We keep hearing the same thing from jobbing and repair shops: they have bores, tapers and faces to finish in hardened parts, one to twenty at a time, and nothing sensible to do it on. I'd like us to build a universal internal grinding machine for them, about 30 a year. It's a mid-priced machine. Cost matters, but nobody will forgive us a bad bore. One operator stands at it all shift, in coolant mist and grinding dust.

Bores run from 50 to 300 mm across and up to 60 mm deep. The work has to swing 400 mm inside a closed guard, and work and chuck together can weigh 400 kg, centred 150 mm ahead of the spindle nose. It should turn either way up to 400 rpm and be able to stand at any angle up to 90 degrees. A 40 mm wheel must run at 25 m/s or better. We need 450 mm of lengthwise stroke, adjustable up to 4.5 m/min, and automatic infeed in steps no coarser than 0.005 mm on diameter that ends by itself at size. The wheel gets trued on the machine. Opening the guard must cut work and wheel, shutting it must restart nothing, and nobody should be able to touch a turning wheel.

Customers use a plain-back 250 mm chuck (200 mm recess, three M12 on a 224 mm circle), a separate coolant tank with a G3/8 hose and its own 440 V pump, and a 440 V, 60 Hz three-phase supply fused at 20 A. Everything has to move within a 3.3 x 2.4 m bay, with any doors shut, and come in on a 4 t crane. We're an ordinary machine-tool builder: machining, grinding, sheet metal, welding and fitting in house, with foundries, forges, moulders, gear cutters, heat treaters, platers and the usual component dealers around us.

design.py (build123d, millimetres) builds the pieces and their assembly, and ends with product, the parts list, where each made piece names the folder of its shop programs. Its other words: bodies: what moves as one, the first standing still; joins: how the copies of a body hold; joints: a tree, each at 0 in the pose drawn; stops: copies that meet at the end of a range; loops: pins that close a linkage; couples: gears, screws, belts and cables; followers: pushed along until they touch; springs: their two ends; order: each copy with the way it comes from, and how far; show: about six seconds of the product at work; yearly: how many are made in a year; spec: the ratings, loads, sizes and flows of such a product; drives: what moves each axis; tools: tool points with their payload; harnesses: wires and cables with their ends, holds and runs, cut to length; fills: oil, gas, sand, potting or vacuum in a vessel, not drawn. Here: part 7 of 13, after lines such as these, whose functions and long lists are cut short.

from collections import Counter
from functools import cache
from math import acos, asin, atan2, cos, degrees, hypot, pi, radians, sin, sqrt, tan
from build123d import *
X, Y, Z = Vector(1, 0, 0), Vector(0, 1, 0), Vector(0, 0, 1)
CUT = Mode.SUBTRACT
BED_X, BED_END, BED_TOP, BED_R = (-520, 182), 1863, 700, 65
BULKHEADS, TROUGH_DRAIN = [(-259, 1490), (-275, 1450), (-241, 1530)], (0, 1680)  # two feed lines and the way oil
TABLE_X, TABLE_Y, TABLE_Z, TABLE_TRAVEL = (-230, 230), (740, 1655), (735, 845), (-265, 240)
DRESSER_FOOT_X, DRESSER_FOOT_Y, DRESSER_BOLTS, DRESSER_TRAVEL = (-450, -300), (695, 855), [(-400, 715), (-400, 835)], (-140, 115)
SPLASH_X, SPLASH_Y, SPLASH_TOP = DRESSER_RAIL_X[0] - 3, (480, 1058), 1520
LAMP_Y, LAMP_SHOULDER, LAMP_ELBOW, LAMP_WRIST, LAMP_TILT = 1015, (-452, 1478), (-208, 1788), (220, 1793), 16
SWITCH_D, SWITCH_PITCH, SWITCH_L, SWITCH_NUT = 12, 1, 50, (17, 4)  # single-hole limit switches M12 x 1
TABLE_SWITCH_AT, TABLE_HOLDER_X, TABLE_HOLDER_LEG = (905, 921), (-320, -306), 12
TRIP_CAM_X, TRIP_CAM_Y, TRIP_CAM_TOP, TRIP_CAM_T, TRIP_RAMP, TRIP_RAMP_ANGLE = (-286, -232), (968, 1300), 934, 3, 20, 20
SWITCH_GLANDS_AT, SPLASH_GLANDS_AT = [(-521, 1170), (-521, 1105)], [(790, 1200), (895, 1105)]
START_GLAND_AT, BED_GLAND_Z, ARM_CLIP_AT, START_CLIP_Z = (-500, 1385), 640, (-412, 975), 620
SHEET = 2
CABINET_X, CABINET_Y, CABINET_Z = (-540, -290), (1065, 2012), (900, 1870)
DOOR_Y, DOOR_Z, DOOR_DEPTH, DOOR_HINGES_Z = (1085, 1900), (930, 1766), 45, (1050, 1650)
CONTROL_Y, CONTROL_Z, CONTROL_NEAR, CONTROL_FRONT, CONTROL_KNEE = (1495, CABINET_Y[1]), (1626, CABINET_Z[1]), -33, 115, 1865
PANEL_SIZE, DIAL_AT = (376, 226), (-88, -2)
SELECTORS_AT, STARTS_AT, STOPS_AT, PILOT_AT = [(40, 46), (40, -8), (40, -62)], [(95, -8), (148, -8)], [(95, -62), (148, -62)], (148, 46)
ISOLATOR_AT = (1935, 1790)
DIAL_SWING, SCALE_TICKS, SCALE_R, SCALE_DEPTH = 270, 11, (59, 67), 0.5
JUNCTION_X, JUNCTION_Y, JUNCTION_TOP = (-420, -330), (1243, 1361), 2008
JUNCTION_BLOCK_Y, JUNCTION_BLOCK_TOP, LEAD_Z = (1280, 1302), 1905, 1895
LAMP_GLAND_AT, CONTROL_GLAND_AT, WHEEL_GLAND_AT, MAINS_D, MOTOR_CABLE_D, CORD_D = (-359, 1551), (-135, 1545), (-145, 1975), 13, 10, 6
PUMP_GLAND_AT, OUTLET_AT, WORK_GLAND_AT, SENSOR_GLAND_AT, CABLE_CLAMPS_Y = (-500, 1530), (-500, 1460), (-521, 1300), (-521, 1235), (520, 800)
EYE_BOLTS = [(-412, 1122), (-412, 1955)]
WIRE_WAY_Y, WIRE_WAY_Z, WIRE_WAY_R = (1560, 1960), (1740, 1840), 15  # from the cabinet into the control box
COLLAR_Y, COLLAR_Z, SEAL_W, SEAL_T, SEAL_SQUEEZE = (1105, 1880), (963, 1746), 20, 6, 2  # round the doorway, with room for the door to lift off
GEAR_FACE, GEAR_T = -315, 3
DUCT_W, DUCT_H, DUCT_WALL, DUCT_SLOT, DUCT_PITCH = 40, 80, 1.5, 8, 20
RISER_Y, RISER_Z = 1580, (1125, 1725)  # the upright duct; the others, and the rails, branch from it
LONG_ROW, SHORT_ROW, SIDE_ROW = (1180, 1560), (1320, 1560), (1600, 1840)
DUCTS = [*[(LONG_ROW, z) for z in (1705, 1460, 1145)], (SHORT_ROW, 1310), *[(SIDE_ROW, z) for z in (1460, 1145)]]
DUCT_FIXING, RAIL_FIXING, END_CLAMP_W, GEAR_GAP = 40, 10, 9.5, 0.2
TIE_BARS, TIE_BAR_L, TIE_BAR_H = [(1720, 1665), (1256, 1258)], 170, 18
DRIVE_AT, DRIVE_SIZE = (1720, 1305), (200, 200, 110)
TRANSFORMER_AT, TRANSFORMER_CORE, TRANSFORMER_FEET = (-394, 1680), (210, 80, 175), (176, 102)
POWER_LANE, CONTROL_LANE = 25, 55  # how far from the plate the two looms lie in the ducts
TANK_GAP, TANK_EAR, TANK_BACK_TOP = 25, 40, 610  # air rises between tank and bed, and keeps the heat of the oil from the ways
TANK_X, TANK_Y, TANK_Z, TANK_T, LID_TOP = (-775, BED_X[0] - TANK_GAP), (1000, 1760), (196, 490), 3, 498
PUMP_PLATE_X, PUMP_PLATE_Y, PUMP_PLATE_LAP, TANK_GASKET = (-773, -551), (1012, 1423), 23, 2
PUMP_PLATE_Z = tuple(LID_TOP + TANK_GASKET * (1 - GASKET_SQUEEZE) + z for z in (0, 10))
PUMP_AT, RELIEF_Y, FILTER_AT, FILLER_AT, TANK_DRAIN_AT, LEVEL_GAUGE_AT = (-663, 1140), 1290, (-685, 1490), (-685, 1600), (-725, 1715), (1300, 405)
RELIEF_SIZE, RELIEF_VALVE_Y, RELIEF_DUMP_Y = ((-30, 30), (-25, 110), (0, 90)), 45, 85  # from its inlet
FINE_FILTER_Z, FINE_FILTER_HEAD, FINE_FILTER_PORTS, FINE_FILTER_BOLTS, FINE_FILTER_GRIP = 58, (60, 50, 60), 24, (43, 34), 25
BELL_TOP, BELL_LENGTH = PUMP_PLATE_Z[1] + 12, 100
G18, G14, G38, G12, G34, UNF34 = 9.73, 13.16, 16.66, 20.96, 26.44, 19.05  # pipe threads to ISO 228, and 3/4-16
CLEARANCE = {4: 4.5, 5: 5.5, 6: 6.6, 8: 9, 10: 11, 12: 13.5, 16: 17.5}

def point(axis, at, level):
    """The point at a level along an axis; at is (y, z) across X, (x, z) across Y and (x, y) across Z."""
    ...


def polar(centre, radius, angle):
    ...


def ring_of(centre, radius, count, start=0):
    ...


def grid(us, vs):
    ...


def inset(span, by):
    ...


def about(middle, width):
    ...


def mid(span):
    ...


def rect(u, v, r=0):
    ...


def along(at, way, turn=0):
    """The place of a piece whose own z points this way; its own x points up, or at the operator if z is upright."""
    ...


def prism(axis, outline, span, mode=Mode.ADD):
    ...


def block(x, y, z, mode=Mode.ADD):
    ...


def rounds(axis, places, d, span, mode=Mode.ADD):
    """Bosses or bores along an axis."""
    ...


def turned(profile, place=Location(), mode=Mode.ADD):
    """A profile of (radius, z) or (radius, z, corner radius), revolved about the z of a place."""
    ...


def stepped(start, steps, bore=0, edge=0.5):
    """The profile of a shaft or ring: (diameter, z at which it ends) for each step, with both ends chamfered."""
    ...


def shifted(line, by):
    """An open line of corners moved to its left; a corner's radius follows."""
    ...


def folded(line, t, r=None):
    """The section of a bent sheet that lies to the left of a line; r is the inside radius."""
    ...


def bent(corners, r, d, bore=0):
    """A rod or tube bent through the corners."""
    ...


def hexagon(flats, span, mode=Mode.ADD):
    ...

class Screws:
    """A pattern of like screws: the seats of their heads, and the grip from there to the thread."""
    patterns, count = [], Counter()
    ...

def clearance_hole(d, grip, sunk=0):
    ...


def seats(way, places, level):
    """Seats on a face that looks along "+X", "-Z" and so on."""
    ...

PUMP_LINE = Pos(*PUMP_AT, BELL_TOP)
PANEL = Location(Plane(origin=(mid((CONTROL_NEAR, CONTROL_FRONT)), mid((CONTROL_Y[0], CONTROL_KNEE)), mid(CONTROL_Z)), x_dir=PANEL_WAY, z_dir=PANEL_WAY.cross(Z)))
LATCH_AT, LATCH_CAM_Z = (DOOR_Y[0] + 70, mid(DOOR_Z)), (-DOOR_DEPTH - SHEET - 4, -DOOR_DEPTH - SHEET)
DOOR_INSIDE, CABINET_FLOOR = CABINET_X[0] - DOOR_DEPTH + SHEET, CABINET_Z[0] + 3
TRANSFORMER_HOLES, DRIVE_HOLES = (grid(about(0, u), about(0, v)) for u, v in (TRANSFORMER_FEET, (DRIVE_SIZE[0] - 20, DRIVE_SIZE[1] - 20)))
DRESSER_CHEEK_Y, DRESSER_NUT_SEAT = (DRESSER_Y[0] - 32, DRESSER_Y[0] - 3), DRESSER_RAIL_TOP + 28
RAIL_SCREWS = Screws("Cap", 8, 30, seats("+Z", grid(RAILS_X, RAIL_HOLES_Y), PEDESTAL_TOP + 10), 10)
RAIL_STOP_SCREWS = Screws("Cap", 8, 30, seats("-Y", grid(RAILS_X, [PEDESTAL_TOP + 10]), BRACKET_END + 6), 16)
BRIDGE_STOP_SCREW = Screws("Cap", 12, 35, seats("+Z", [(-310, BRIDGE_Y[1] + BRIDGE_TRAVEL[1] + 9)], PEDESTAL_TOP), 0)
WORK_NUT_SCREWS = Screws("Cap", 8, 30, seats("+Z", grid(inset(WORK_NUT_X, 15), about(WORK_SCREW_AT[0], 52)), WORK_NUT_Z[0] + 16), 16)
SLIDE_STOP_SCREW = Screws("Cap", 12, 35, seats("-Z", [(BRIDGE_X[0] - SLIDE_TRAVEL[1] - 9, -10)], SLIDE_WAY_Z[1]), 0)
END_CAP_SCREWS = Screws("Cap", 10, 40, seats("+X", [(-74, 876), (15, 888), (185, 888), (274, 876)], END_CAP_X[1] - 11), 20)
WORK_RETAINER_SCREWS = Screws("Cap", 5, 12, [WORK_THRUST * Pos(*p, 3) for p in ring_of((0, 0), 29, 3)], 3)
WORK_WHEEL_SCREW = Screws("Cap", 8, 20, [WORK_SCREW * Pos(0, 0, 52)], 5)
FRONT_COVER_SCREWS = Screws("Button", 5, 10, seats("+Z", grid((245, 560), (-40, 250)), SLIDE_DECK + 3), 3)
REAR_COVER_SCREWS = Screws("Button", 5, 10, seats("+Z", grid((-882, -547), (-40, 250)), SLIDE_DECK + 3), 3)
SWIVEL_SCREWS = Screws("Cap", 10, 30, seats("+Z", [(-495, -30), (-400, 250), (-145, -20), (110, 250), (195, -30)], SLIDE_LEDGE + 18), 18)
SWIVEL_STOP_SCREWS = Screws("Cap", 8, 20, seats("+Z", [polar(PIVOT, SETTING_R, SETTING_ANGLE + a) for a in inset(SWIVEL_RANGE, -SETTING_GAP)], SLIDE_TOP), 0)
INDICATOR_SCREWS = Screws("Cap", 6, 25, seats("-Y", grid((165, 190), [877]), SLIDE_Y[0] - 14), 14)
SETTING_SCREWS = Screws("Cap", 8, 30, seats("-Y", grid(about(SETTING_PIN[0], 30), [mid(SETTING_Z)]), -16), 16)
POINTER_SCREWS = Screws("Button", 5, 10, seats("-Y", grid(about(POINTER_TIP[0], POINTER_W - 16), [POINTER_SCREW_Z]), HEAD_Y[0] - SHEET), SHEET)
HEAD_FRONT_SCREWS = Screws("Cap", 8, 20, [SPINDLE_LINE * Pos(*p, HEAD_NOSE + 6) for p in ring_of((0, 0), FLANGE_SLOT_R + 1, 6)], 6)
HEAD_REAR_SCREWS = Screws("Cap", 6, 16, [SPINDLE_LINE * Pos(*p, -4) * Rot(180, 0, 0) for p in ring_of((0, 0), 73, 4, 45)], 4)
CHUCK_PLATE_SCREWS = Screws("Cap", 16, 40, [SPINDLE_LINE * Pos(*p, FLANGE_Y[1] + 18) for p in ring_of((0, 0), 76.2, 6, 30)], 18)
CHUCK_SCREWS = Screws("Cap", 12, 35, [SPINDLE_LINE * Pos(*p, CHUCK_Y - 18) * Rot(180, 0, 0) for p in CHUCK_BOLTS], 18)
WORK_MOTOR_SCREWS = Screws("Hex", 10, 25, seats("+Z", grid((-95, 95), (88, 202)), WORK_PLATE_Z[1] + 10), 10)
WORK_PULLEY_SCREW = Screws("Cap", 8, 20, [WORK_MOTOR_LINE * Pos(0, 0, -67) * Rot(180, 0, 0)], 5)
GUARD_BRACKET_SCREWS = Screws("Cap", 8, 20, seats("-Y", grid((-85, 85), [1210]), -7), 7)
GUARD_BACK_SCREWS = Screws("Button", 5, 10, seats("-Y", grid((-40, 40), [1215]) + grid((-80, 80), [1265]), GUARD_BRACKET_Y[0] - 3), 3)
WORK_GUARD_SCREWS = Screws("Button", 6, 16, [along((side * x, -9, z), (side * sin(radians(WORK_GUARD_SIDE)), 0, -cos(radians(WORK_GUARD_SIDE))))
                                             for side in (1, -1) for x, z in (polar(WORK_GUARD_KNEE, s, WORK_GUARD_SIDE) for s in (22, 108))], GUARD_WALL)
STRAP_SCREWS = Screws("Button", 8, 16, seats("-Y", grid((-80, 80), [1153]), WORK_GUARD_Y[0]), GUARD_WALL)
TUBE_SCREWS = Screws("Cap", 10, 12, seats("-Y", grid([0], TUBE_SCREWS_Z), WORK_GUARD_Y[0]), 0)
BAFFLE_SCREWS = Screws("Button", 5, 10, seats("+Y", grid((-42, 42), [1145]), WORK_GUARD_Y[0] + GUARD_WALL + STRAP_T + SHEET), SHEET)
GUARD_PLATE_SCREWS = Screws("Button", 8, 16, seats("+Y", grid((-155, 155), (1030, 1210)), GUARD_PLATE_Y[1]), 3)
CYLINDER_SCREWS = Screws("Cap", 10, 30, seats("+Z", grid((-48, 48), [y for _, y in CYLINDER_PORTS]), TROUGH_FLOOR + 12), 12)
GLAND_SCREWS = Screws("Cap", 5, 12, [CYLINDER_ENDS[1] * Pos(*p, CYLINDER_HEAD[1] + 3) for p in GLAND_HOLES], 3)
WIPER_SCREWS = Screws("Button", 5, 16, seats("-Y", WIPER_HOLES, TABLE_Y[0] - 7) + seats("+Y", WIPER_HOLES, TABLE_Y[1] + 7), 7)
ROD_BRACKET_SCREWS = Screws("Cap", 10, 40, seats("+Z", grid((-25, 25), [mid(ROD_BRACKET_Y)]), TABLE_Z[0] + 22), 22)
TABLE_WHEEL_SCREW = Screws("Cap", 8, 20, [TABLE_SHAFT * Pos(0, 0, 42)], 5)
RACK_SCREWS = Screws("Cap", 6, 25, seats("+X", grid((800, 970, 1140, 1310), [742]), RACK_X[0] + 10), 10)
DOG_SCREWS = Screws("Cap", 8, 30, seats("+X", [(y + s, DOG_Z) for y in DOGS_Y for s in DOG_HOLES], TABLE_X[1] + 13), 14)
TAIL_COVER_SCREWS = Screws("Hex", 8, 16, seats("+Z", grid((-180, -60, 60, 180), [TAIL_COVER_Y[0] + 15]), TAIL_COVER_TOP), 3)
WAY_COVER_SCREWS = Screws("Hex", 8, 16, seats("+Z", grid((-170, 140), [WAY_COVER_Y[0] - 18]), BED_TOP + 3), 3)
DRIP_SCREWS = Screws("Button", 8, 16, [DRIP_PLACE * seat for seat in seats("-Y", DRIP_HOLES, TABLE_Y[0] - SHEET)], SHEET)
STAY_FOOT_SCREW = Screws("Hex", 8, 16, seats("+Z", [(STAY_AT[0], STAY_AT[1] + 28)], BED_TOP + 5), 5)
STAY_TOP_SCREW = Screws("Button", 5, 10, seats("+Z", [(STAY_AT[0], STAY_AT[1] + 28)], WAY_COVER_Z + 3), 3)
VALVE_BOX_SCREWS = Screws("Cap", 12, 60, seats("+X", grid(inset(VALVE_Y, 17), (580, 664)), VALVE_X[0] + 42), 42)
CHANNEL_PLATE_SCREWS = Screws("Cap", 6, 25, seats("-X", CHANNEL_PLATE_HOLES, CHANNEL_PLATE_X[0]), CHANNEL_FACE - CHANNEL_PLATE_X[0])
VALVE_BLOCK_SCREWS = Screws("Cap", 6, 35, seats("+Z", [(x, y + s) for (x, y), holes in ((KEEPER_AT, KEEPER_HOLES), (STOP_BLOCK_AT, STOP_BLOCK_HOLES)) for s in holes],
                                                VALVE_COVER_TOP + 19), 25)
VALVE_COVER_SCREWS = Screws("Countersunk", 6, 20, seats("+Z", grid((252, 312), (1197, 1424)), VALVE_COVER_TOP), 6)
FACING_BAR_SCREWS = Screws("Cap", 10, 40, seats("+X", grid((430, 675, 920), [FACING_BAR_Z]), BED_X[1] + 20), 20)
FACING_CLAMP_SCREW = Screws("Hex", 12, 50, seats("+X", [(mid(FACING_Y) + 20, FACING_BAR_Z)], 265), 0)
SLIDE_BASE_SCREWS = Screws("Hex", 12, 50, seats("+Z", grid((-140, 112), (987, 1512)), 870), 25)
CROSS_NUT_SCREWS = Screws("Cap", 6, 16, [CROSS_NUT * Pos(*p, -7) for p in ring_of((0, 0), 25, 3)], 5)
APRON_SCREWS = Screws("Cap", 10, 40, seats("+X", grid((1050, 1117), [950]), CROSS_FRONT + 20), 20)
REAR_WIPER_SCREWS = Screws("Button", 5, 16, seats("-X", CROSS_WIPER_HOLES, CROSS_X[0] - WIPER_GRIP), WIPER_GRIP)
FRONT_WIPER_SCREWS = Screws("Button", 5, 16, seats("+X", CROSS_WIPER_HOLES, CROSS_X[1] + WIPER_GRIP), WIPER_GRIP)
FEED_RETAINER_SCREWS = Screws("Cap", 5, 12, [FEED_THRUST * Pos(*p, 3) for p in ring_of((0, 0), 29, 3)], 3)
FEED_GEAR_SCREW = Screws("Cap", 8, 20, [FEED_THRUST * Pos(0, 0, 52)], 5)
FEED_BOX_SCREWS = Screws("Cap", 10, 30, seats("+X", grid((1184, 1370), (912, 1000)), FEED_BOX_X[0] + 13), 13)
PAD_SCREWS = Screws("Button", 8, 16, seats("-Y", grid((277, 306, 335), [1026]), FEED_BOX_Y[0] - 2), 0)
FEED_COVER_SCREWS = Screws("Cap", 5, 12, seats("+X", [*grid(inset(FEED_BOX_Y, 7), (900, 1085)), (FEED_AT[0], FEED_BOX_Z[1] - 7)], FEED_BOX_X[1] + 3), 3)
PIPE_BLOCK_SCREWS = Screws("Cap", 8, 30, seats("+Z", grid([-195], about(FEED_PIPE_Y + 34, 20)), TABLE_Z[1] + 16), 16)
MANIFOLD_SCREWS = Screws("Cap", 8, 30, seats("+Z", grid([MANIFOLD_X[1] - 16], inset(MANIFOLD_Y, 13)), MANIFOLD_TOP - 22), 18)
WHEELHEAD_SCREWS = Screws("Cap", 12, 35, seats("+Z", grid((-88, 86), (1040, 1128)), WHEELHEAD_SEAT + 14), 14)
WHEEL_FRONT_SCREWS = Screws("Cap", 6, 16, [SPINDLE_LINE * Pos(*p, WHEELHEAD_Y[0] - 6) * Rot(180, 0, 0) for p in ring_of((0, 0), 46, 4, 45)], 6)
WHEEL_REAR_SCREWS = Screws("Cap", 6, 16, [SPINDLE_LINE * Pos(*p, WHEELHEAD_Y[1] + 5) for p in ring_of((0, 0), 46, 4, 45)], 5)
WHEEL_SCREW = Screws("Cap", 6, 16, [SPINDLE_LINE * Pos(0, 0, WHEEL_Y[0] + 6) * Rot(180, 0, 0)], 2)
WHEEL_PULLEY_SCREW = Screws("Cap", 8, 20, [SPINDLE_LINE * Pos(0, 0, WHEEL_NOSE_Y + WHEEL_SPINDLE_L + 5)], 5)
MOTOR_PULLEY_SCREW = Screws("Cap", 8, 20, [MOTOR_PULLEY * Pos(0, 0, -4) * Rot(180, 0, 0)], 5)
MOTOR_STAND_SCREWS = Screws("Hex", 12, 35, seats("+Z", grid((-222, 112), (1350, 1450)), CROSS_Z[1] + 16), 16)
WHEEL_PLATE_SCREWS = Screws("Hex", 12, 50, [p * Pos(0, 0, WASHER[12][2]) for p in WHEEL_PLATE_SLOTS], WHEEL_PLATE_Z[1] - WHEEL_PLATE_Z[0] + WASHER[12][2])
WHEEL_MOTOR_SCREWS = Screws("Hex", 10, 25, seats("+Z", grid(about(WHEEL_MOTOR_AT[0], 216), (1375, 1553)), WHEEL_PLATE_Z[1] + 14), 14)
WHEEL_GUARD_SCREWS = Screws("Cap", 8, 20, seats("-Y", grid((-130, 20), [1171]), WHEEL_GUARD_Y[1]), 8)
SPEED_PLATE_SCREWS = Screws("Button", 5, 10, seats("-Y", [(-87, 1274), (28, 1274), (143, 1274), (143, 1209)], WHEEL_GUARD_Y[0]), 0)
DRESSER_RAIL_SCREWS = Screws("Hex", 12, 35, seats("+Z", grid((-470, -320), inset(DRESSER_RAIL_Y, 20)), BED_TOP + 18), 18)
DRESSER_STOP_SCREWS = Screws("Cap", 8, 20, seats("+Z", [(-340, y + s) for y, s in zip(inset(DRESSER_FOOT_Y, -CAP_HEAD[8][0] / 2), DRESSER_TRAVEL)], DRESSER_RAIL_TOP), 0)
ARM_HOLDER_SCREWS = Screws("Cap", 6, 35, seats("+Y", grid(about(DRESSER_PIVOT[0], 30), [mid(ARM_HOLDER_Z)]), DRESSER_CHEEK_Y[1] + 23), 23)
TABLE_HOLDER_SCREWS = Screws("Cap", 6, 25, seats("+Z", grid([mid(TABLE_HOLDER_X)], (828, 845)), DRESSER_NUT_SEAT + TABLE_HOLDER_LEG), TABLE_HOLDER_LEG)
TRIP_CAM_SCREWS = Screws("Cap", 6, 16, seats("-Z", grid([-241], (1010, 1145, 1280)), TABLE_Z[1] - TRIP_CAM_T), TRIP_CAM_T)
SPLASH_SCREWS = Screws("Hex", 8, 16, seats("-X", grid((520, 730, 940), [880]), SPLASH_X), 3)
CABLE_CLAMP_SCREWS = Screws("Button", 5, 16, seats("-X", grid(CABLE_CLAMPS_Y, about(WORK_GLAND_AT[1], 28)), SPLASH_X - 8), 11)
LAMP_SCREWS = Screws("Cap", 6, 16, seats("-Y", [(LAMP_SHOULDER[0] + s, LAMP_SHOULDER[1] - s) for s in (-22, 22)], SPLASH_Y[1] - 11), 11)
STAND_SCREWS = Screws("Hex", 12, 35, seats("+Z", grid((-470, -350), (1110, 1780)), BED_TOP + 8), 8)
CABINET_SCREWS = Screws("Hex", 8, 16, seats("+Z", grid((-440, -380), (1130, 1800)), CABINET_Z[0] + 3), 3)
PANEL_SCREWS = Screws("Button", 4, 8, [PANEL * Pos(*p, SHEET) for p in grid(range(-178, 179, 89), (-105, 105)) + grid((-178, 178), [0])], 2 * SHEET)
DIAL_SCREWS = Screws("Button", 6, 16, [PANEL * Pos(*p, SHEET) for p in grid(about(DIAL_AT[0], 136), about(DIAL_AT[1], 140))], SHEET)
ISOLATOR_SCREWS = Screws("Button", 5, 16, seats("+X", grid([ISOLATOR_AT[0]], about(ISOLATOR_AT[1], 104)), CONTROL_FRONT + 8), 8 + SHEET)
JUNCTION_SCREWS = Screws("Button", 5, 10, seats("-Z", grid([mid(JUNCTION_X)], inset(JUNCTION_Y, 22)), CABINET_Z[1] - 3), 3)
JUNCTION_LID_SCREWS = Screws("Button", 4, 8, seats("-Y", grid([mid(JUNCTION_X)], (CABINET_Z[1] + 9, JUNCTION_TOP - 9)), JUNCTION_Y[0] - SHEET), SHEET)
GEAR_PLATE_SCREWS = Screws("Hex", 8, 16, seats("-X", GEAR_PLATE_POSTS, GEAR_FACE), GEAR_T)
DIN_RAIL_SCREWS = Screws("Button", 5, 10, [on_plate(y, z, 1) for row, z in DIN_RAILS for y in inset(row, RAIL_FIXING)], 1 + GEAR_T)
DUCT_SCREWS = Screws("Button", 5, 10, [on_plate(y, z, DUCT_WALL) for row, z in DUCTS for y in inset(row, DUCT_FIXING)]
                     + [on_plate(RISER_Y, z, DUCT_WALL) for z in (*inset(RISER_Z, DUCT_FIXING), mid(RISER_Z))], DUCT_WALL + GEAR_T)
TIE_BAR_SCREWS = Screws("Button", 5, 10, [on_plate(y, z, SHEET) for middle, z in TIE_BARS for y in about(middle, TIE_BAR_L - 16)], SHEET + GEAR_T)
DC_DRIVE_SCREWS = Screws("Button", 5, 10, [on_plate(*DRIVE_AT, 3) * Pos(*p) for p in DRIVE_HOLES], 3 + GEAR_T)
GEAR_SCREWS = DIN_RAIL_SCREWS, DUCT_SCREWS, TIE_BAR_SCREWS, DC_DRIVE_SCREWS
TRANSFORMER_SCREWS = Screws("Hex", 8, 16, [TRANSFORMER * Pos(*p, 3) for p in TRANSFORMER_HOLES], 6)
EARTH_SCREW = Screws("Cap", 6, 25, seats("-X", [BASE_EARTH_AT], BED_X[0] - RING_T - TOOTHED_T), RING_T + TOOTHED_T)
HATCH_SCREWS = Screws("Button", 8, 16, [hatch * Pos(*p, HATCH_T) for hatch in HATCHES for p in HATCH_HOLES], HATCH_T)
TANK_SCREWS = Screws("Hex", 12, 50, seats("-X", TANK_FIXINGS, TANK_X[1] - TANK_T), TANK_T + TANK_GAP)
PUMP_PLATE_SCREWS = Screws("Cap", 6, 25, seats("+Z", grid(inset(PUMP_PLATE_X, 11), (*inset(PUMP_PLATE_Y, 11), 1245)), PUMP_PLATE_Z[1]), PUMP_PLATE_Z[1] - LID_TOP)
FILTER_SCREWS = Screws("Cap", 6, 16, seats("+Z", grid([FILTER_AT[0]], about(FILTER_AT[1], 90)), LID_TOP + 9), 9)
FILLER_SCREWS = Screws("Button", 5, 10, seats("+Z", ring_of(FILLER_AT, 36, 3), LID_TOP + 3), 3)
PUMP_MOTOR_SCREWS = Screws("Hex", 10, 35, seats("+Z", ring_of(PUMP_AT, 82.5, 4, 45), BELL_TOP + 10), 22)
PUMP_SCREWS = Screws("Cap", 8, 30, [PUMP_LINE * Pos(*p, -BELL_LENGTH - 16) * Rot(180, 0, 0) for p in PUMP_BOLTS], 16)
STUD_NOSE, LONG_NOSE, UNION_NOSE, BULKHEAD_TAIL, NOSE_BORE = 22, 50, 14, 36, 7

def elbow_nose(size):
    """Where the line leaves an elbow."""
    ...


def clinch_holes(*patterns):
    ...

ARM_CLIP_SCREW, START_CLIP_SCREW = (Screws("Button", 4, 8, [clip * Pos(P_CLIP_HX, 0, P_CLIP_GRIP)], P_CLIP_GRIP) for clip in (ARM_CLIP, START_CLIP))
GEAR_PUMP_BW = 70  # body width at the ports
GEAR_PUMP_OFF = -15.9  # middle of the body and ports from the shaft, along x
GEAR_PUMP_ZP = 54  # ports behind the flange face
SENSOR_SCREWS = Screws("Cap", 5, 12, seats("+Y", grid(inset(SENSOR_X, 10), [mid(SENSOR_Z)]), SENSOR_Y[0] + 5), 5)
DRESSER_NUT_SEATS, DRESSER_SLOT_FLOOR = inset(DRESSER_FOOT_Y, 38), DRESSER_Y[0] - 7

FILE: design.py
def make_table_switch_holder():
    (y, z), seat, end = TABLE_SWITCH_AT, DRESSER_NUT_SEAT, DRESSER_FOOT_Y[1] + 8
    start, top = DRESSER_NUT_SEATS[1] + 3, seat + TABLE_HOLDER_LEG
    with BuildPart() as holder:
        prism("X", [(start, seat), (end, seat, 7), (end, z - 12), (y + 14, z - 12, 3), (y + 14, top, 3), (start, top)], TABLE_HOLDER_X)
        rounds("X", [TABLE_SWITCH_AT], SWITCH_D, TABLE_HOLDER_X, CUT)
        TABLE_HOLDER_SCREWS.clear()
    return holder.part


def make_trip_cam():
    (x0, x1), (y0, y1), t, sole = TRIP_CAM_X, TRIP_CAM_Y, TRIP_CAM_T, TABLE_Z[1] - TRIP_CAM_T
    with BuildPart() as cam:  # it also shields the back of the wheel slide from spray
        prism("Y", folded([(x0, TRIP_CAM_TOP), (x0, sole), (x1, sole)], t), (y0 + TRIP_RAMP, y1))
        prism("Z", folded([(x0, y0 + TRIP_RAMP), (x0, y0), polar((x0, y0), TRIP_RAMP, TRIP_RAMP_ANGLE - 90)], t), (2 * TABLE_SWITCH_AT[1] - TRIP_CAM_TOP, TRIP_CAM_TOP))
        TRIP_CAM_SCREWS.clear()
    return cam.part


def make_splash_guard():
    x, (y0, y1), top = SPLASH_X, SPLASH_Y, SPLASH_TOP
    with BuildPart() as guard:
        prism("Z", folded([(CABINET_X[1], y1), (x, y1), (x, y0)], 3), (860, top))
        prism("X", [(y0, 860), (y1, 860), (y1, top), (760, top, 30), (700, 1390, 30), (y0, 1390, 30)], (x, CABINET_X[1]), Mode.INTERSECT)
        fillet(guard.edges().filter_by(Axis.Y).group_by(Axis.X)[-1], 25)
        rounds("X", SPLASH_GLANDS_AT, 16.3, (x, x + 3), CUT)
        SPLASH_SCREWS.clear()
        clinch_holes(LAMP_SCREWS, CABLE_CLAMP_SCREWS)
    return guard.part


def make_cable_clamp():
    with BuildPart() as clamp:
        prism("Z", rect((-22, 22), (-10, 10), 4), (0, 31))
        rounds("Y", [(0, SPLASH_X - WORK_GLAND_AT[0])], MOTOR_CABLE_D, (-10, 10), CUT)
        with Locations((-14, 0, 8), (14, 0, 8)):
            clearance_hole(5, 8, 23)
    return clamp.part


def lamp_tube(start, end):
    a, b = point("Y", start, LAMP_Y), point("Y", end, LAMP_Y)
    length = (b - a).length
    turned(stepped(14, [(20, 50), (16, length - 50), (20, length - 14)]), along(a, b - a))


def lamp_knuckle(at, side):
    """One cheek of a friction joint, with room for the other cheek."""
    rounds("Y", [at], 44, (LAMP_Y, LAMP_Y + side * 15))
    rounds("Y", [at], 45, (LAMP_Y, LAMP_Y - side * 15), CUT)
    if side > 0:
        rounds("Y", [at], 10, (LAMP_Y - 15, LAMP_Y))
        rounds("Y", [at], 18, (LAMP_Y - 21, LAMP_Y - 15))
    else:
        rounds("Y", [at], 10.1, (LAMP_Y - 15, LAMP_Y), CUT)


def make_lamp_post():
    wall = SPLASH_Y[1] - 3
    with BuildPart() as post:
        rounds("Y", [LAMP_SHOULDER], 80, (wall - 8, wall))
        rounds("Y", [LAMP_SHOULDER], 40, (LAMP_Y - 15, wall))
        lamp_tube(LAMP_SHOULDER, LAMP_ELBOW)
        lamp_knuckle(LAMP_ELBOW, 1)
        LAMP_SCREWS.clear()
    return post.part


def make_lamp_arm():
    with BuildPart() as arm:
        lamp_tube(LAMP_ELBOW, LAMP_WRIST)
        lamp_knuckle(LAMP_ELBOW, -1)
        lamp_knuckle(LAMP_WRIST, -1)
    return arm.part


def make_lamp_head():
    head = Pos(point("Y", LAMP_WRIST, LAMP_Y)) * Rot(0, LAMP_TILT, 0)
    with BuildPart() as lamp:
        turned(stepped(14, [(18, 54)]), head)
        turned([(0, -55), (56, -55, 14), (60, 62), (65, 64), (65, 88, 4), (55, 88), (55, 78), (0, 78)], head * along((0, 0, 108), X))
        bent([(head * Pos(x, 0, z)).position for x, z in ((-30, 158), (-26, 198), (78, 218), (78, 165))], 14, 8)
        lamp_knuckle(LAMP_WRIST, 1)
    return lamp.part


# Cabinet and control box

STAND = [(BED_X[0] + 15, BED_TOP), (CABINET_X[1], BED_TOP), (CABINET_X[1], CABINET_Z[0]), (CABINET_X[1] - 165, CABINET_Z[0])]
STAND_Y, STAND_T, STAND_R = (1075, 1840), 8, 12


def make_cabinet_stand():
    with BuildPart() as stand:
        prism("Y", folded(STAND, STAND_T, STAND_R), STAND_Y)
        STAND_SCREWS.clear()
        CABINET_SCREWS.tap(through=STAND_T)
        TRANSFORMER_SCREWS.tap(through=STAND_T)
    return stand.part


def make_stand_gusset():
    with BuildPart() as gusset:
        prism("Y", [(x, z, r) for (x, z, _), r in zip(shifted(STAND, STAND_T), (0, STAND_R + 1, STAND_R + 1, 0))], about(0, STAND_T))
    return gusset.part


def make_cabinet_shell():
    (x0, x1), (y0, y1) = CABINET_X, CABINET_Y
    with BuildPart() as shell:
        prism("Z", folded([(x0 + SHEET, y0), (x1, y0), (x1, y1), (x0 + SHEET, y1)], SHEET), CABINET_Z)
        prism("X", rect(WIRE_WAY_Y, WIRE_WAY_Z, WIRE_WAY_R), (x1 - SHEET, x1), CUT)
        rounds("Y", [LAMP_GLAND_AT, SENSOR_GLAND_AT, *SWITCH_GLANDS_AT], 16.3, (y0, y0 + SHEET), CUT)
        rounds("Y", [WORK_GLAND_AT], 20.3, (y0, y0 + SHEET), CUT)
    return shell.part


def make_edge_strip():
    wall = (CABINET_X[1] - SHEET, CABINET_X[1])
    with BuildPart() as strip:
        for less, x, mode in ((-2, inset(wall, -2), Mode.ADD), (-2, wall, CUT), (0, wall, Mode.ADD), (3, inset(wall, -2), CUT)):
            prism("X", rect(inset(WIRE_WAY_Y, less), inset(WIRE_WAY_Z, less), WIRE_WAY_R - less), x, mode)
    return strip.part


def make_cabinet_back():
    x = (CABINET_X[0], CABINET_X[0] + SHEET)
    with BuildPart() as back:
        prism("X", rect(CABINET_Y, CABINET_Z), x)
        prism("X", rect(inset(COLLAR_Y, 4), inset(COLLAR_Z, 4), 10), x, CUT)
        prism("X", rect((DOOR_Y[0], LATCH_AT[0] - 20), about(LATCH_AT[1], 36), 5), x)  # keeper for the latch
    return back.part

def make_door_collar():
    """Half of the upstand round the doorway, whose edge presses into the door's seal."""
    u, v = ((span[1] - span[0]) / 2 for span in (COLLAR_Z, COLLAR_Y))
    with BuildPart() as collar:
        prism("Z", folded([(u, SHEET - v), (u, v), (-u, v)], SHEET), (0, CABINET_X[0] - DOOR_INSIDE - SEAL_T + SEAL_SQUEEZE))
    return collar.part


def make_door_seal():
    with BuildPart() as seal:
        for less, mode in zip(about(SHEET / 2, SEAL_W), (Mode.ADD, CUT)):
            prism("X", rect(inset(COLLAR_Y, less), inset(COLLAR_Z, less)), (DOOR_INSIDE, DOOR_INSIDE + SEAL_T), mode)
    return seal.part


def cabinet_end(z):
    prism("Z", rect(inset(CABINET_X, SHEET), inset(CABINET_Y, SHEET), 2.5), (z, z + 3))


def make_cabinet_floor():
    with BuildPart() as floor:
        cabinet_end(CABINET_Z[0])
        rounds("Z", [PUMP_GLAND_AT, OUTLET_AT], 20.3, (CABINET_Z[0], CABINET_FLOOR), CUT)
        rounds("Z", [START_GLAND_AT], 16.3, (CABINET_Z[0], CABINET_FLOOR), CUT)
        CABINET_SCREWS.clear()
        TRANSFORMER_SCREWS.clear()
    return floor.part


def make_cabinet_roof():
    z = (CABINET_Z[1] - 3, CABINET_Z[1])
    with BuildPart() as roof:
        cabinet_end(z[0])
        rounds("Z", EYE_BOLTS, CLEARANCE[12], z, CUT)
        JUNCTION_SCREWS.clear()
    return roof.part


def make_cabinet_door():
    rim, face, (y0, y1), (z0, z1) = CABINET_X[0], CABINET_X[0] - DOOR_DEPTH, DOOR_Y, DOOR_Z
    with BuildPart() as door:
        prism("Z", folded([(rim, y1), (face, y1), (face, y0), (rim, y0)], SHEET), inset(DOOR_Z, 2 * SHEET + 0.5))
        prism("Y", folded([(rim, z1), (face, z1), (face, z0), (rim, z0)], SHEET), inset(DOOR_Y, 2 * SHEET + 0.5))
        rounds("X", [LATCH_AT], 22.3, (face, face + SHEET), CUT)
    return door.part


def make_latch_body():
    with BuildPart() as body:
        turned(stepped(-30, [(22, 0), (30, 5)], 12.1))
    return body.part


def make_latch_handle():
    with BuildPart() as handle:
        turned(stepped(-DOOR_DEPTH - SHEET, [(16, -30), (12, 5), (20, 18)]))
        prism("Z", rect((-35, 35), (-7, 7), 6), (18, 32))
        block((-4, 4), (-4, 4), LATCH_CAM_Z)
    return handle.part


def make_latch_cam():
    with BuildPart() as cam:
        prism("Z", rect((-10, 10), (-10, 36), 4), LATCH_CAM_Z)
        block((-4, 4), (-4, 4), LATCH_CAM_Z, CUT)
        for side in (1, -1):  # the ramps draw the door onto its seal
            prism("Y", [(side * 3, LATCH_CAM_Z[1]), (side * 10, LATCH_CAM_Z[1]), (side * 10, LATCH_CAM_Z[1] - 3)], (12, 36), CUT)
    return cam.part


def control_plan():
    x, (y0, y1) = CABINET_X[1], CONTROL_Y
    return [(x, y0), (CONTROL_NEAR, y0), (CONTROL_FRONT, CONTROL_KNEE), (CONTROL_FRONT, y1), (x, y1)]


def make_control_box():
    with BuildPart() as box:
        prism("Z", folded(control_plan(), SHEET), CONTROL_Z)
        with BuildSketch(Plane(PANEL)):
            RectangleRounded(PANEL_SIZE[0] - 36, PANEL_SIZE[1] - 34, 5)
        extrude(amount=-SHEET, mode=CUT)
        rounds("X", [ISOLATOR_AT], 62, (CONTROL_FRONT - SHEET, CONTROL_FRONT), CUT)
        clinch_holes(PANEL_SCREWS, ISOLATOR_SCREWS)
    return box.part


def control_end(z):
    prism("Z", [(x, y, 2.5) for x, y, _ in shifted(control_plan(), SHEET)], (z, z + SHEET))


def make_control_floor():
    with BuildPart() as floor:
        control_end(CONTROL_Z[0])
        rounds("Z", [WHEEL_GLAND_AT], 20.3, (CONTROL_Z[0], CONTROL_Z[0] + SHEET), CUT)
    return floor.part


def make_control_roof():
    with BuildPart() as roof:
        control_end(CONTROL_Z[1] - SHEET)
        rounds("Z", [CONTROL_GLAND_AT], 20.3, (CONTROL_Z[1] - SHEET, CONTROL_Z[1]), CUT)
    return roof.part


def control_panel_blank():
    with BuildPart() as panel:
        prism("Z", rect(about(0, PANEL_SIZE[0]), about(0, PANEL_SIZE[1]), 4), (0, SHEET))
        rounds("Z", [*SELECTORS_AT, *STARTS_AT, *STOPS_AT, PILOT_AT], 22.3, (0, SHEET), CUT)  # IEC 60947-5-1, 22 mm, with its notch
        for x, y in (*SELECTORS_AT, *STARTS_AT, *STOPS_AT):
            block(about(x, 3.2), (y, y + 12.95), (0, SHEET), CUT)
        rounds("Z", [DIAL_AT], 14, (0, SHEET), CUT)
        for screws in (PANEL_SCREWS, DIAL_SCREWS):
            with Locations(*[PANEL.inverse() * seat for seat in screws.seats]):
                clearance_hole(screws.d, SHEET)
    return panel.part


SCALE_ANGLES = [90 + DIAL_SWING * (k / (SCALE_TICKS - 1) - 0.5) for k in range(SCALE_TICKS)]


def make_control_panel():
    root, lip = (0, SHEET - SCALE_DEPTH), (SCALE_DEPTH, SHEET)
    with BuildPart() as tick:
        prism("X", [root, lip, (-SCALE_DEPTH, SHEET)], SCALE_R)
        for r in SCALE_R:
            turned([root, lip, (0, SHEET)], Pos(r, 0))
    with BuildPart() as panel:
        add(control_panel_blank())
        with Locations(*[Pos(*DIAL_AT) * Rot(0, 0, angle) for angle in SCALE_ANGLES]):
            add(tick.part, mode=CUT)
    return panel.part


def make_pilot_lamp():
    with BuildPart() as head:
        turned([(0, -18), (11, -18), (11, 0), (15, 0), (15, 9), (13, 11), (11.3, 11), (11.3, 16, 1.5), (0, 16)])
    return head.part


def make_pilot_lamp_holder():
    with BuildPart() as holder:  # with the ring nut that holds the head
        rounds("Z", [(0, 0)], 28, (-14, -SHEET))
        prism("Z", rect((-15, 15), (-20, 20), 2), (-52, -14))
        rounds("Z", [(0, 0)], 22, (-19, 0), CUT)
    return holder.part


def make_speed_control():
    with BuildPart() as control:
        prism("Z", rect(about(0, 152), about(0, 156), 8), (-SHEET - 8, -SHEET))
        rounds("Z", [(0, 0)], 110, (-70, -SHEET - 8))
        rounds("Z", grid(about(0, 136), about(0, 140)), 6, (-SHEET - 8, -SHEET), CUT)
        rounds("Z", [(0, 0)], 10.1, (-40, 0), CUT)
    return control.part


def make_speed_spindle():
    with BuildPart() as spindle:
        turned(stepped(-39.9, [(10, 24)]))
        block((4, 5), (-5, 5), (2, 24), CUT)
    return spindle.part


def make_speed_dial():
    with BuildPart() as dial:
        turned([(0, 2), (56, 2), (56, 7), (44, 12), (42, 38, 5), (30, 38), (28, 30), (18, 30), (16, 40, 2), (0, 40)])
        rounds("Z", ring_of((0, 0), 48, 12), 15, (14, 40), CUT)
        with BuildSketch(Plane.XY.offset(2)):
            Circle(5)
            with Locations((5, 0)):
                Rectangle(2, 10, mode=CUT)
        extrude(amount=22, mode=CUT)
    return dial.part


def make_isolator():
    with BuildPart() as switch:
        prism("Z", rect((-64, 64), (-42, 42), 6), (0, 8))
        rounds("Z", [(0, 0)], 60, (-80, 0))
        rounds("Z", [(0, 0)], 10.1, (-20, 8), CUT)
        rounds("Z", [(-52, 0), (52, 0)], CLEARANCE[5], (0, 8), CUT)
    return switch.part


def make_isolator_handle():
    lever = along((-4, 0, 22), (-1, 0, 1))
    with BuildPart() as handle:
        turned([(0, -19.9), (5, -19.9), (5, 8), (20, 8), (17, 32, 5), (0, 32)])
        turned([(0, 0), (9, 0), (6, 74), (0, 74)], lever)
        with Locations(lever * Pos(0, 0, 74)):
            Sphere(9)
    return handle.part


def make_junction_box():
    z0, x, (y0, y1) = CABINET_Z[1], mid(JUNCTION_X), JUNCTION_Y
    with BuildPart() as box:
        prism("Y", rect(JUNCTION_X, (z0, JUNCTION_TOP), 2), JUNCTION_Y)
        block(inset(JUNCTION_X, 2), (y0, y1 - 4), (z0 + 6, JUNCTION_TOP - 4), CUT)
        for seat in JUNCTION_LID_SCREWS.seats:
            block(about(x, 14), (y0, y0 + 8), about(seat.position.Z, 12))
        block(about(x, 48), JUNCTION_BLOCK_Y, (z0 + 6, JUNCTION_BLOCK_TOP))  # terminal block
        rounds("Y", [(x, LEAD_Z)], 20, (y1 - 4, y1), CUT)
        rounds("Z", [(x, mid(JUNCTION_Y))], 20, (JUNCTION_TOP - 4, JUNCTION_TOP), CUT)
        JUNCTION_SCREWS.tap(through=6)
        JUNCTION_LID_SCREWS.tap(through=8)
    return box.part


def make_junction_lid():
    with BuildPart() as lid:
        prism("Y", rect(JUNCTION_X, (CABINET_Z[1] + 1, JUNCTION_TOP), 2), (JUNCTION_Y[0] - SHEET, JUNCTION_Y[0]))
        JUNCTION_LID_SCREWS.clear()
    return lid.part


def make_gland(d, cable):
    with BuildPart() as gland:
        turned([(0, -8), (d / 2, -8), (d / 2, 0), (d / 2 + 1, 0), (d / 2 + 1, d, 3), (0, d)])
        hexagon(d + 5, (0, 4))
        hexagon(d + 5, (7, d - 5))
        rounds("Z", [(0, 0)], cable, (-8, d), CUT)
    return gland.part


def make_panel_nut(d):
    with BuildPart() as nut:  # lies behind the sheet
        hexagon(d + 5, (-SHEET - 4, -SHEET))
        rounds("Z", [(0, 0)], d, (-SHEET - 4, -SHEET), CUT)
    return nut.part


OUTLET_BACK = 22


def make_coolant_outlet():
    with BuildPart() as socket:  # for the pump of the coolant tank, which stands apart
        turned(stepped(-OUTLET_BACK, [(18, -10), (20, 0), (30, 4), (26, 24)]))
        rounds("Z", ring_of((0, 0), 6, 4), 2.6, (10, 24), CUT)
    return socket.part


# Gear plate

def make_plate_post():
    with BuildPart() as post:
        turned(stepped(0, [(28, CABINET_X[1] - SHEET - GEAR_FACE - GEAR_T)], 8))
    return post.part


def make_gear_plate():
    with BuildPart() as plate:
        prism("X", rect(inset(DOOR_Y, 55), inset(DOOR_Z, 40), 5), (GEAR_FACE, GEAR_FACE + GEAR_T))
        GEAR_PLATE_SCREWS.clear()
        clinch_holes(*GEAR_SCREWS)
    return plate.part


def make_tie_bar():
    end, leg, top = TIE_BAR_L / 2, TIE_BAR_L / 2 - 20, TIE_BAR_H - SHEET
    with BuildPart() as bar:
        prism("Y", folded([(-end, 0), (-leg, 0), (-leg, top), (leg, top), (leg, 0), (end, 0)], SHEET), (-11, 11))
        with BuildSketch(Plane.XY.offset(top)):
            with GridLocations(8, 1, 15, 1):
                RectangleRounded(4, 10, 1)
        extrude(amount=SHEET, mode=CUT)
        rounds("Z", grid(about(0, TIE_BAR_L - 16), [0]), CLEARANCE[5], (0, SHEET), CUT)
    return bar.part


def make_din_rail(row):
    half, x = [(13.5, 0), (13.5, 6.5), (17.5, 6.5), (17.5, 7.5), (12.5, 7.5), (12.5, 1)], about(0, row[1] - row[0])
    with BuildPart() as rail:  # EN 60715, 35 x 7.5
        prism("X", half + [(-u, v) for u, v in half[::-1]], x)
        rounds("Z", grid(inset(x, RAIL_FIXING), [0]), CLEARANCE[5], (0, 1), CUT)
    return rail.part


def duct_slots(span):
    return [span[0] + (k + 0.5) * DUCT_PITCH for k in range(round((span[1] - span[0]) / DUCT_PITCH))]


DUCT_NECK, DUCT_BEAD = DUCT_W / 2 - 2, [(0, DUCT_H - 7), (0, DUCT_H - 5), (0.5, DUCT_H - 5), (0.5, DUCT_H - DUCT_WALL)]  # the lid snaps over the bead


def make_duct(span):
    x, side, inside = about(0, span[1] - span[0]), DUCT_W / 2, DUCT_NECK - DUCT_WALL
    half = [(side, 0), (side, DUCT_H - 10), *[(DUCT_NECK + u, v) for u, v in DUCT_BEAD], (inside, DUCT_H - DUCT_WALL), (inside, DUCT_H - 8),
            (side - DUCT_WALL, DUCT_H - 11), (side - DUCT_WALL, DUCT_WALL)]
    with BuildPart() as duct:
        prism("X", half + [(-u, v) for u, v in half[::-1]], x)
        with Locations(*[(slot, 0, 10 + DUCT_H / 2) for slot in duct_slots(x)]):
            Box(DUCT_SLOT, DUCT_W, DUCT_H, mode=CUT)
        rounds("Z", grid((*inset(x, DUCT_FIXING), 0), [0]), CLEARANCE[5], (0, DUCT_WALL), CUT)
    return duct.part


def make_riser():
    with BuildPart() as riser:  # its fingers are broken out where the other ducts meet it
        add(make_duct(RISER_Z))
        for row, z in DUCTS:
            block(about(z - mid(RISER_Z), DUCT_W), (0, DUCT_W if row == SIDE_ROW else -DUCT_W), (10, DUCT_H), CUT)
    return riser.part


def make_duct_lid(span):
    half = [(DUCT_W / 2, DUCT_H), (DUCT_W / 2, DUCT_BEAD[0][1]), *[(DUCT_NECK + u, v) for u, v in DUCT_BEAD]]
    with BuildPart() as lid:
        prism("X", half + [(-u, v) for u, v in half[::-1]], about(0, span[1] - span[0] - 1))
    return lid.part


def breaker(poles):
    return (17.8 * poles, 85, 68, 45, 44), range(1, 2 * poles, 2), range(2, 2 * poles + 1, 2)


def terminal_block(ways):
    return (6.2 * ways, 47.7, 42, 33.4, 31.5), *[[f"{side}{k + 1}" for k in range(ways)] for side in "ab"]


OVERLOAD = (45, 70, 80, 40, 55), (1, 3, 5, 95, 97), (2, 4, 6, 96, 98)
CASES = {  # (width, height, depth, height of the nose, depth of the shoulders), upper and lower terminals from the left
    "Pump breaker": breaker(3), "Wheel breaker": breaker(3), "Transformer breaker": breaker(2), "Drive breaker": breaker(1), "Supply breaker": breaker(1),
    "Contactor": ((45, 58, 73, 34.8, 51.1), (1, 3, 5, 13, "A1"), (2, 4, 6, 14, "A2")), "Pump overload": OVERLOAD, "Wheel overload": OVERLOAD,
    "Safety relay": ((22.5, 100, 115, 80, 95), ("A1", "S12", "S22", "A2"), (13, 14, 23, 24)),
    "Control supply": ((40, 125, 113, 110, 100), ("+1", "+2", "-1", "-2"), ("PE", "N", "L")),
    "Terminal block": terminal_block(4), "Panel terminals": terminal_block(14), "Earth terminals": terminal_block(9),
    "End clamp": ((END_CLAMP_W, 45, 30, 30, 22), (), ()),
}
RAIL_FACE = 5.5  # from the back of a case


def entries(piece):
    """Where the wires leave a case, by terminal."""
    (width, height, *_, shoulder), *rows = CASES[piece]
    return {str(name): along((width * ((k + 0.5) / len(row) - 0.5), side * height / 2, RAIL_FACE + 0.55 * shoulder), Y * side)
            for side, row in zip((1, -1), rows) for k, name in enumerate(row)}


def make_rail_device(piece):
    """A breaker, relay or terminal block, clipped over the lips of a rail that runs along x."""
    width, height, depth, nose, shoulder = CASES[piece][0]
    with BuildPart() as device:
        block(about(0, width), about(0, height), (0, RAIL_FACE + shoulder))
        block(about(0, width), about(0, nose), (0, RAIL_FACE + depth))
        block(about(0, width), (-16, 16), (0, RAIL_FACE), CUT)
        block(about(0, width), (-17.6, 17.6), (4.3, RAIL_FACE), CUT)
        if mouths := [entry.position for entry in entries(piece).values()]:
            with Locations(*mouths):
                Box(4.6, 12, 6, mode=CUT)
            rounds("Z", [(at.X, at.Y * (1 - 7 / height)) for at in mouths], 4, (shoulder, RAIL_FACE + shoulder), CUT)  # over the terminal screws
        if "breaker" in piece:
            prism("X", [(-5, RAIL_FACE + depth), (5, RAIL_FACE + depth), (9, depth + 13), (4, depth + 15)], about(0, width - 6))  # toggle
    return device.part


DRIVE_ENTRIES = {
    **{name: along((x, DRIVE_SIZE[1] / 2, CONTROL_LANE), Y) for x, name in zip(range(0, 50, 10), ("COM", "FWD", "REV", "CREEP", "RUN"))},
    **{name: along((x, -DRIVE_SIZE[1] / 2, POWER_LANE), -Y) for x, name in zip(range(-20, 80, 20), ("PE", "L", "N", "A1", "A2"))},
    "SPEED": along((50, DRIVE_SIZE[1] / 2, 95), Y)}


def make_dc_drive():
    width, height, depth = DRIVE_SIZE
    with BuildPart() as drive:
        prism("Z", rect(about(0, width), about(0, height), 4), (0, 3))
        prism("Z", rect(about(0, width - 40), about(0, height), 4), (3, depth))
        with Locations((0, 0, 9)):
            with GridLocations(12, 1, 12, 1):
                Box(8, height, 12, mode=CUT)  # air passes between the fins of the heat sink
        with Locations(*DRIVE_ENTRIES.values()):
            Box(6, 6, 12, mode=CUT)
        rounds("Z", DRIVE_HOLES, CLEARANCE[5], (0, 3), CUT)
    return drive.part


TRANSFORMER_TOP = TRANSFORMER_CORE[2] + 18
TRANSFORMER_ENTRIES = {name: Pos(x, 30, TRANSFORMER_TOP) for x, name in zip(range(-50, 50, 20), ("H1", "H2", "X1", "X2", "PE"))}


def make_transformer():
    width, stack, high = TRANSFORMER_CORE
    with BuildPart() as transformer:
        prism("Z", rect(about(0, width), about(0, TRANSFORMER_FEET[1] + 22), 5), (0, 3))
        block(about(0, width), about(0, stack), (3, high + 3))
        prism("Z", rect(about(0, width * 2 / 3), about(0, stack + width / 3), 25), inset((3, high + 3), width / 6))  # windings
        block((-62, 42), (20, stack / 2), (high + 3, TRANSFORMER_TOP))  # shrouded terminals
        with Locations(*TRANSFORMER_ENTRIES.values()):
            Box(6, 6, 12, mode=CUT)
        rounds("Z", TRANSFORMER_HOLES, CLEARANCE[8], (0, 3), CUT)
    return transformer.part


# Oil unit

PUMP_FLANGE = PUMP_LINE * Pos(0, 0, -BELL_LENGTH)
PUMP_PORTS = [along((GEAR_PUMP_OFF, side * GEAR_PUMP_BW / 2, -GEAR_PUMP_ZP), Y * side, 180) for side in (-1, 1)]
SUCTION, DELIVERY = (PUMP_FLANGE * place for place in PUMP_PORTS)
RELIEF = Pos(DELIVERY.position.X, RELIEF_Y, PUMP_PLATE_Z[1])
RELIEF_UNDER = seats("-Z", [(0, 0), (0, RELIEF_DUMP_Y)], 0)
FINE_FILTER, FILTERED_Z = along((RELIEF_SIZE[0][0], 0, FINE_FILTER_Z), -X), FINE_FILTER_Z + FINE_FILTER_PORTS / 2
FINE_FILTER_JOINTS = [Pos(x, 0, 0) for x in about(0, FINE_FILTER_PORTS)]
FINE_FILTER_HOLES = grid(*[about(0, pitch) for pitch in FINE_FILTER_BOLTS])
FINE_FILTER_SCREWS = Screws("Cap", 6, 35, [RELIEF * FINE_FILTER * Pos(*p, FINE_FILTER_GRIP) for p in FINE_FILTER_HOLES], FINE_FILTER_GRIP)
RELIEF_OUTLET, RELIEF_WAY_OIL = along((RELIEF_SIZE[0][1], 0, FILTERED_Z), X), along((0, RELIEF_SIZE[1][0], FILTERED_Z), -Y, -90)
RELIEF_PLUG, RELIEF_NOSE_PLUG = along((0, RELIEF_SIZE[1][1], 73), Y), along((0, RELIEF_SIZE[1][0], 54), -Y)
RELIEF_GAUGE, RELIEF_SEAT = seats("+Z", [(0, 0), (0, RELIEF_VALVE_Y)], RELIEF_SIZE[2][1])
RELIEF_NOSE, RELIEF_HOLES = 12.7, seats("-Z", grid((-20, 20), [RELIEF_VALVE_Y]), 0)
RELIEF_SCREWS = Screws("Cap", 8, 20, [RELIEF * place * Pos(0, 0, 10) for place in RELIEF_HOLES], 10)
FILTER, FILTER_INLET = Pos(*FILTER_AT, LID_TOP), along((50, 0, 23.1), X)
DRAIN_INLET = Pos(-665, TROUGH_DRAIN[1], LID_TOP)
TANK_DRAIN = along((*TANK_DRAIN_AT, TANK_Z[0]), -Z)
LEVEL_GAUGE, LEVEL_BOLTS = along(point("X", LEVEL_GAUGE_AT, TANK_X[0]), -X), grid(about(0, 127), [0])
TANK_LINES = {"pressure": RELIEF * RELIEF_OUTLET * Pos(0, 0, STUD_NOSE), "return": FILTER * FILTER_INLET * Pos(0, 0, STUD_NOSE),
              "way oil": RELIEF * RELIEF_WAY_OIL * elbow_nose(G18), "drain": DRAIN_INLET * elbow_nose(G12)}
GROMMETS = {line: along((TANK_X[1] - TANK_T / 2, round(place.position.Y), round(max(place.position.Z, LID_TOP + 21))), X) for line, place in TANK_LINES.items()}
HOSE_GROMMETS, HOSE_HOLE, TUBE_HOLE = [GROMMETS[line] for line in ("pressure", "return", "drain")], 30, 16
TANK_OPENING = rect(inset(PUMP_PLATE_X, PUMP_PLATE_LAP), inset(PUMP_PLATE_Y, PUMP_PLATE_LAP), 15)

def make_tank_shell():
    (x0, x1), (z0, z1) = TANK_X, TANK_Z
    with BuildPart() as shell:
        prism("Y", folded([(x0, z1), (x0, z0), (x1 - TANK_T, z0)], TANK_T), TANK_Y)
        rounds("Z", [TANK_DRAIN_AT], 18, (z0, z0 + TANK_T), CUT)
        with Locations(*[LEVEL_GAUGE * Pos(*p) for p in LEVEL_BOLTS]):
            Cylinder(10.5 / 2, 3 * TANK_T, mode=CUT)
    return shell.part


def make_tank_back():
    x = (TANK_X[1] - TANK_T, TANK_X[1])
    with BuildPart() as back:
        prism("X", rect(inset(TANK_Y, -TANK_EAR), (TANK_Z[0] - 4, TANK_BACK_TOP), 8), x)
        for places, d in ((HOSE_GROMMETS, HOSE_HOLE), ([GROMMETS["way oil"]], TUBE_HOLE)):
            with Locations(*places):
                Cylinder(d / 2, TANK_T, mode=CUT)
        TANK_SCREWS.clear()
    return back.part


def make_tank_end():
    (x0, x1), z0, z1 = inset(TANK_X, TANK_T), TANK_Z[0] + TANK_T, TANK_Z[1]
    with BuildPart() as end:
        prism("Y", [(x0, z0, TANK_T + 0.5), (x1, z0), (x1, z1), (x0, z1)], (0, TANK_T))
    return end.part


def make_tank_lid():
    z = (TANK_Z[1], LID_TOP)
    with BuildPart() as lid:
        prism("Z", rect((TANK_X[0] - 5, TANK_X[1] - TANK_T), TANK_Y, 3), z)
        prism("Z", TANK_OPENING, z, CUT)
        for at, d in ((FILTER_AT, 66), (FILLER_AT, 48), (tuple(DRAIN_INLET.position), G12)):
            rounds("Z", [at], d, z, CUT)
        for screws in (PUMP_PLATE_SCREWS, FILTER_SCREWS, FILLER_SCREWS):
            screws.tap(through=z[1] - z[0])
    return lid.part


def make_tank_gasket():
    z = (LID_TOP, LID_TOP + TANK_GASKET)
    with BuildPart() as gasket:
        prism("Z", rect(PUMP_PLATE_X, PUMP_PLATE_Y, 8), z)
        prism("Z", TANK_OPENING, z, CUT)
        PUMP_PLATE_SCREWS.clear()
    return gasket.part


def make_pump_plate():
    with BuildPart() as plate:  # lifts off with pump and relief valve, for cleaning out the tank
        prism("Z", rect(PUMP_PLATE_X, PUMP_PLATE_Y, 8), PUMP_PLATE_Z)
        rounds("Z", [PUMP_AT], 134, PUMP_PLATE_Z, CUT)
        prism("Z", rect((PUMP_AT[0] - 76, PUMP_AT[0]), about(PUMP_AT[1], 95), 10), PUMP_PLATE_Z, CUT)
        rounds("Z", [tuple((RELIEF * place).position) for place in RELIEF_UNDER], 36, PUMP_PLATE_Z, CUT)
        PUMP_MOTOR_SCREWS.tap(through=10)
        PUMP_PLATE_SCREWS.clear()
        RELIEF_SCREWS.clear()
    return plate.part
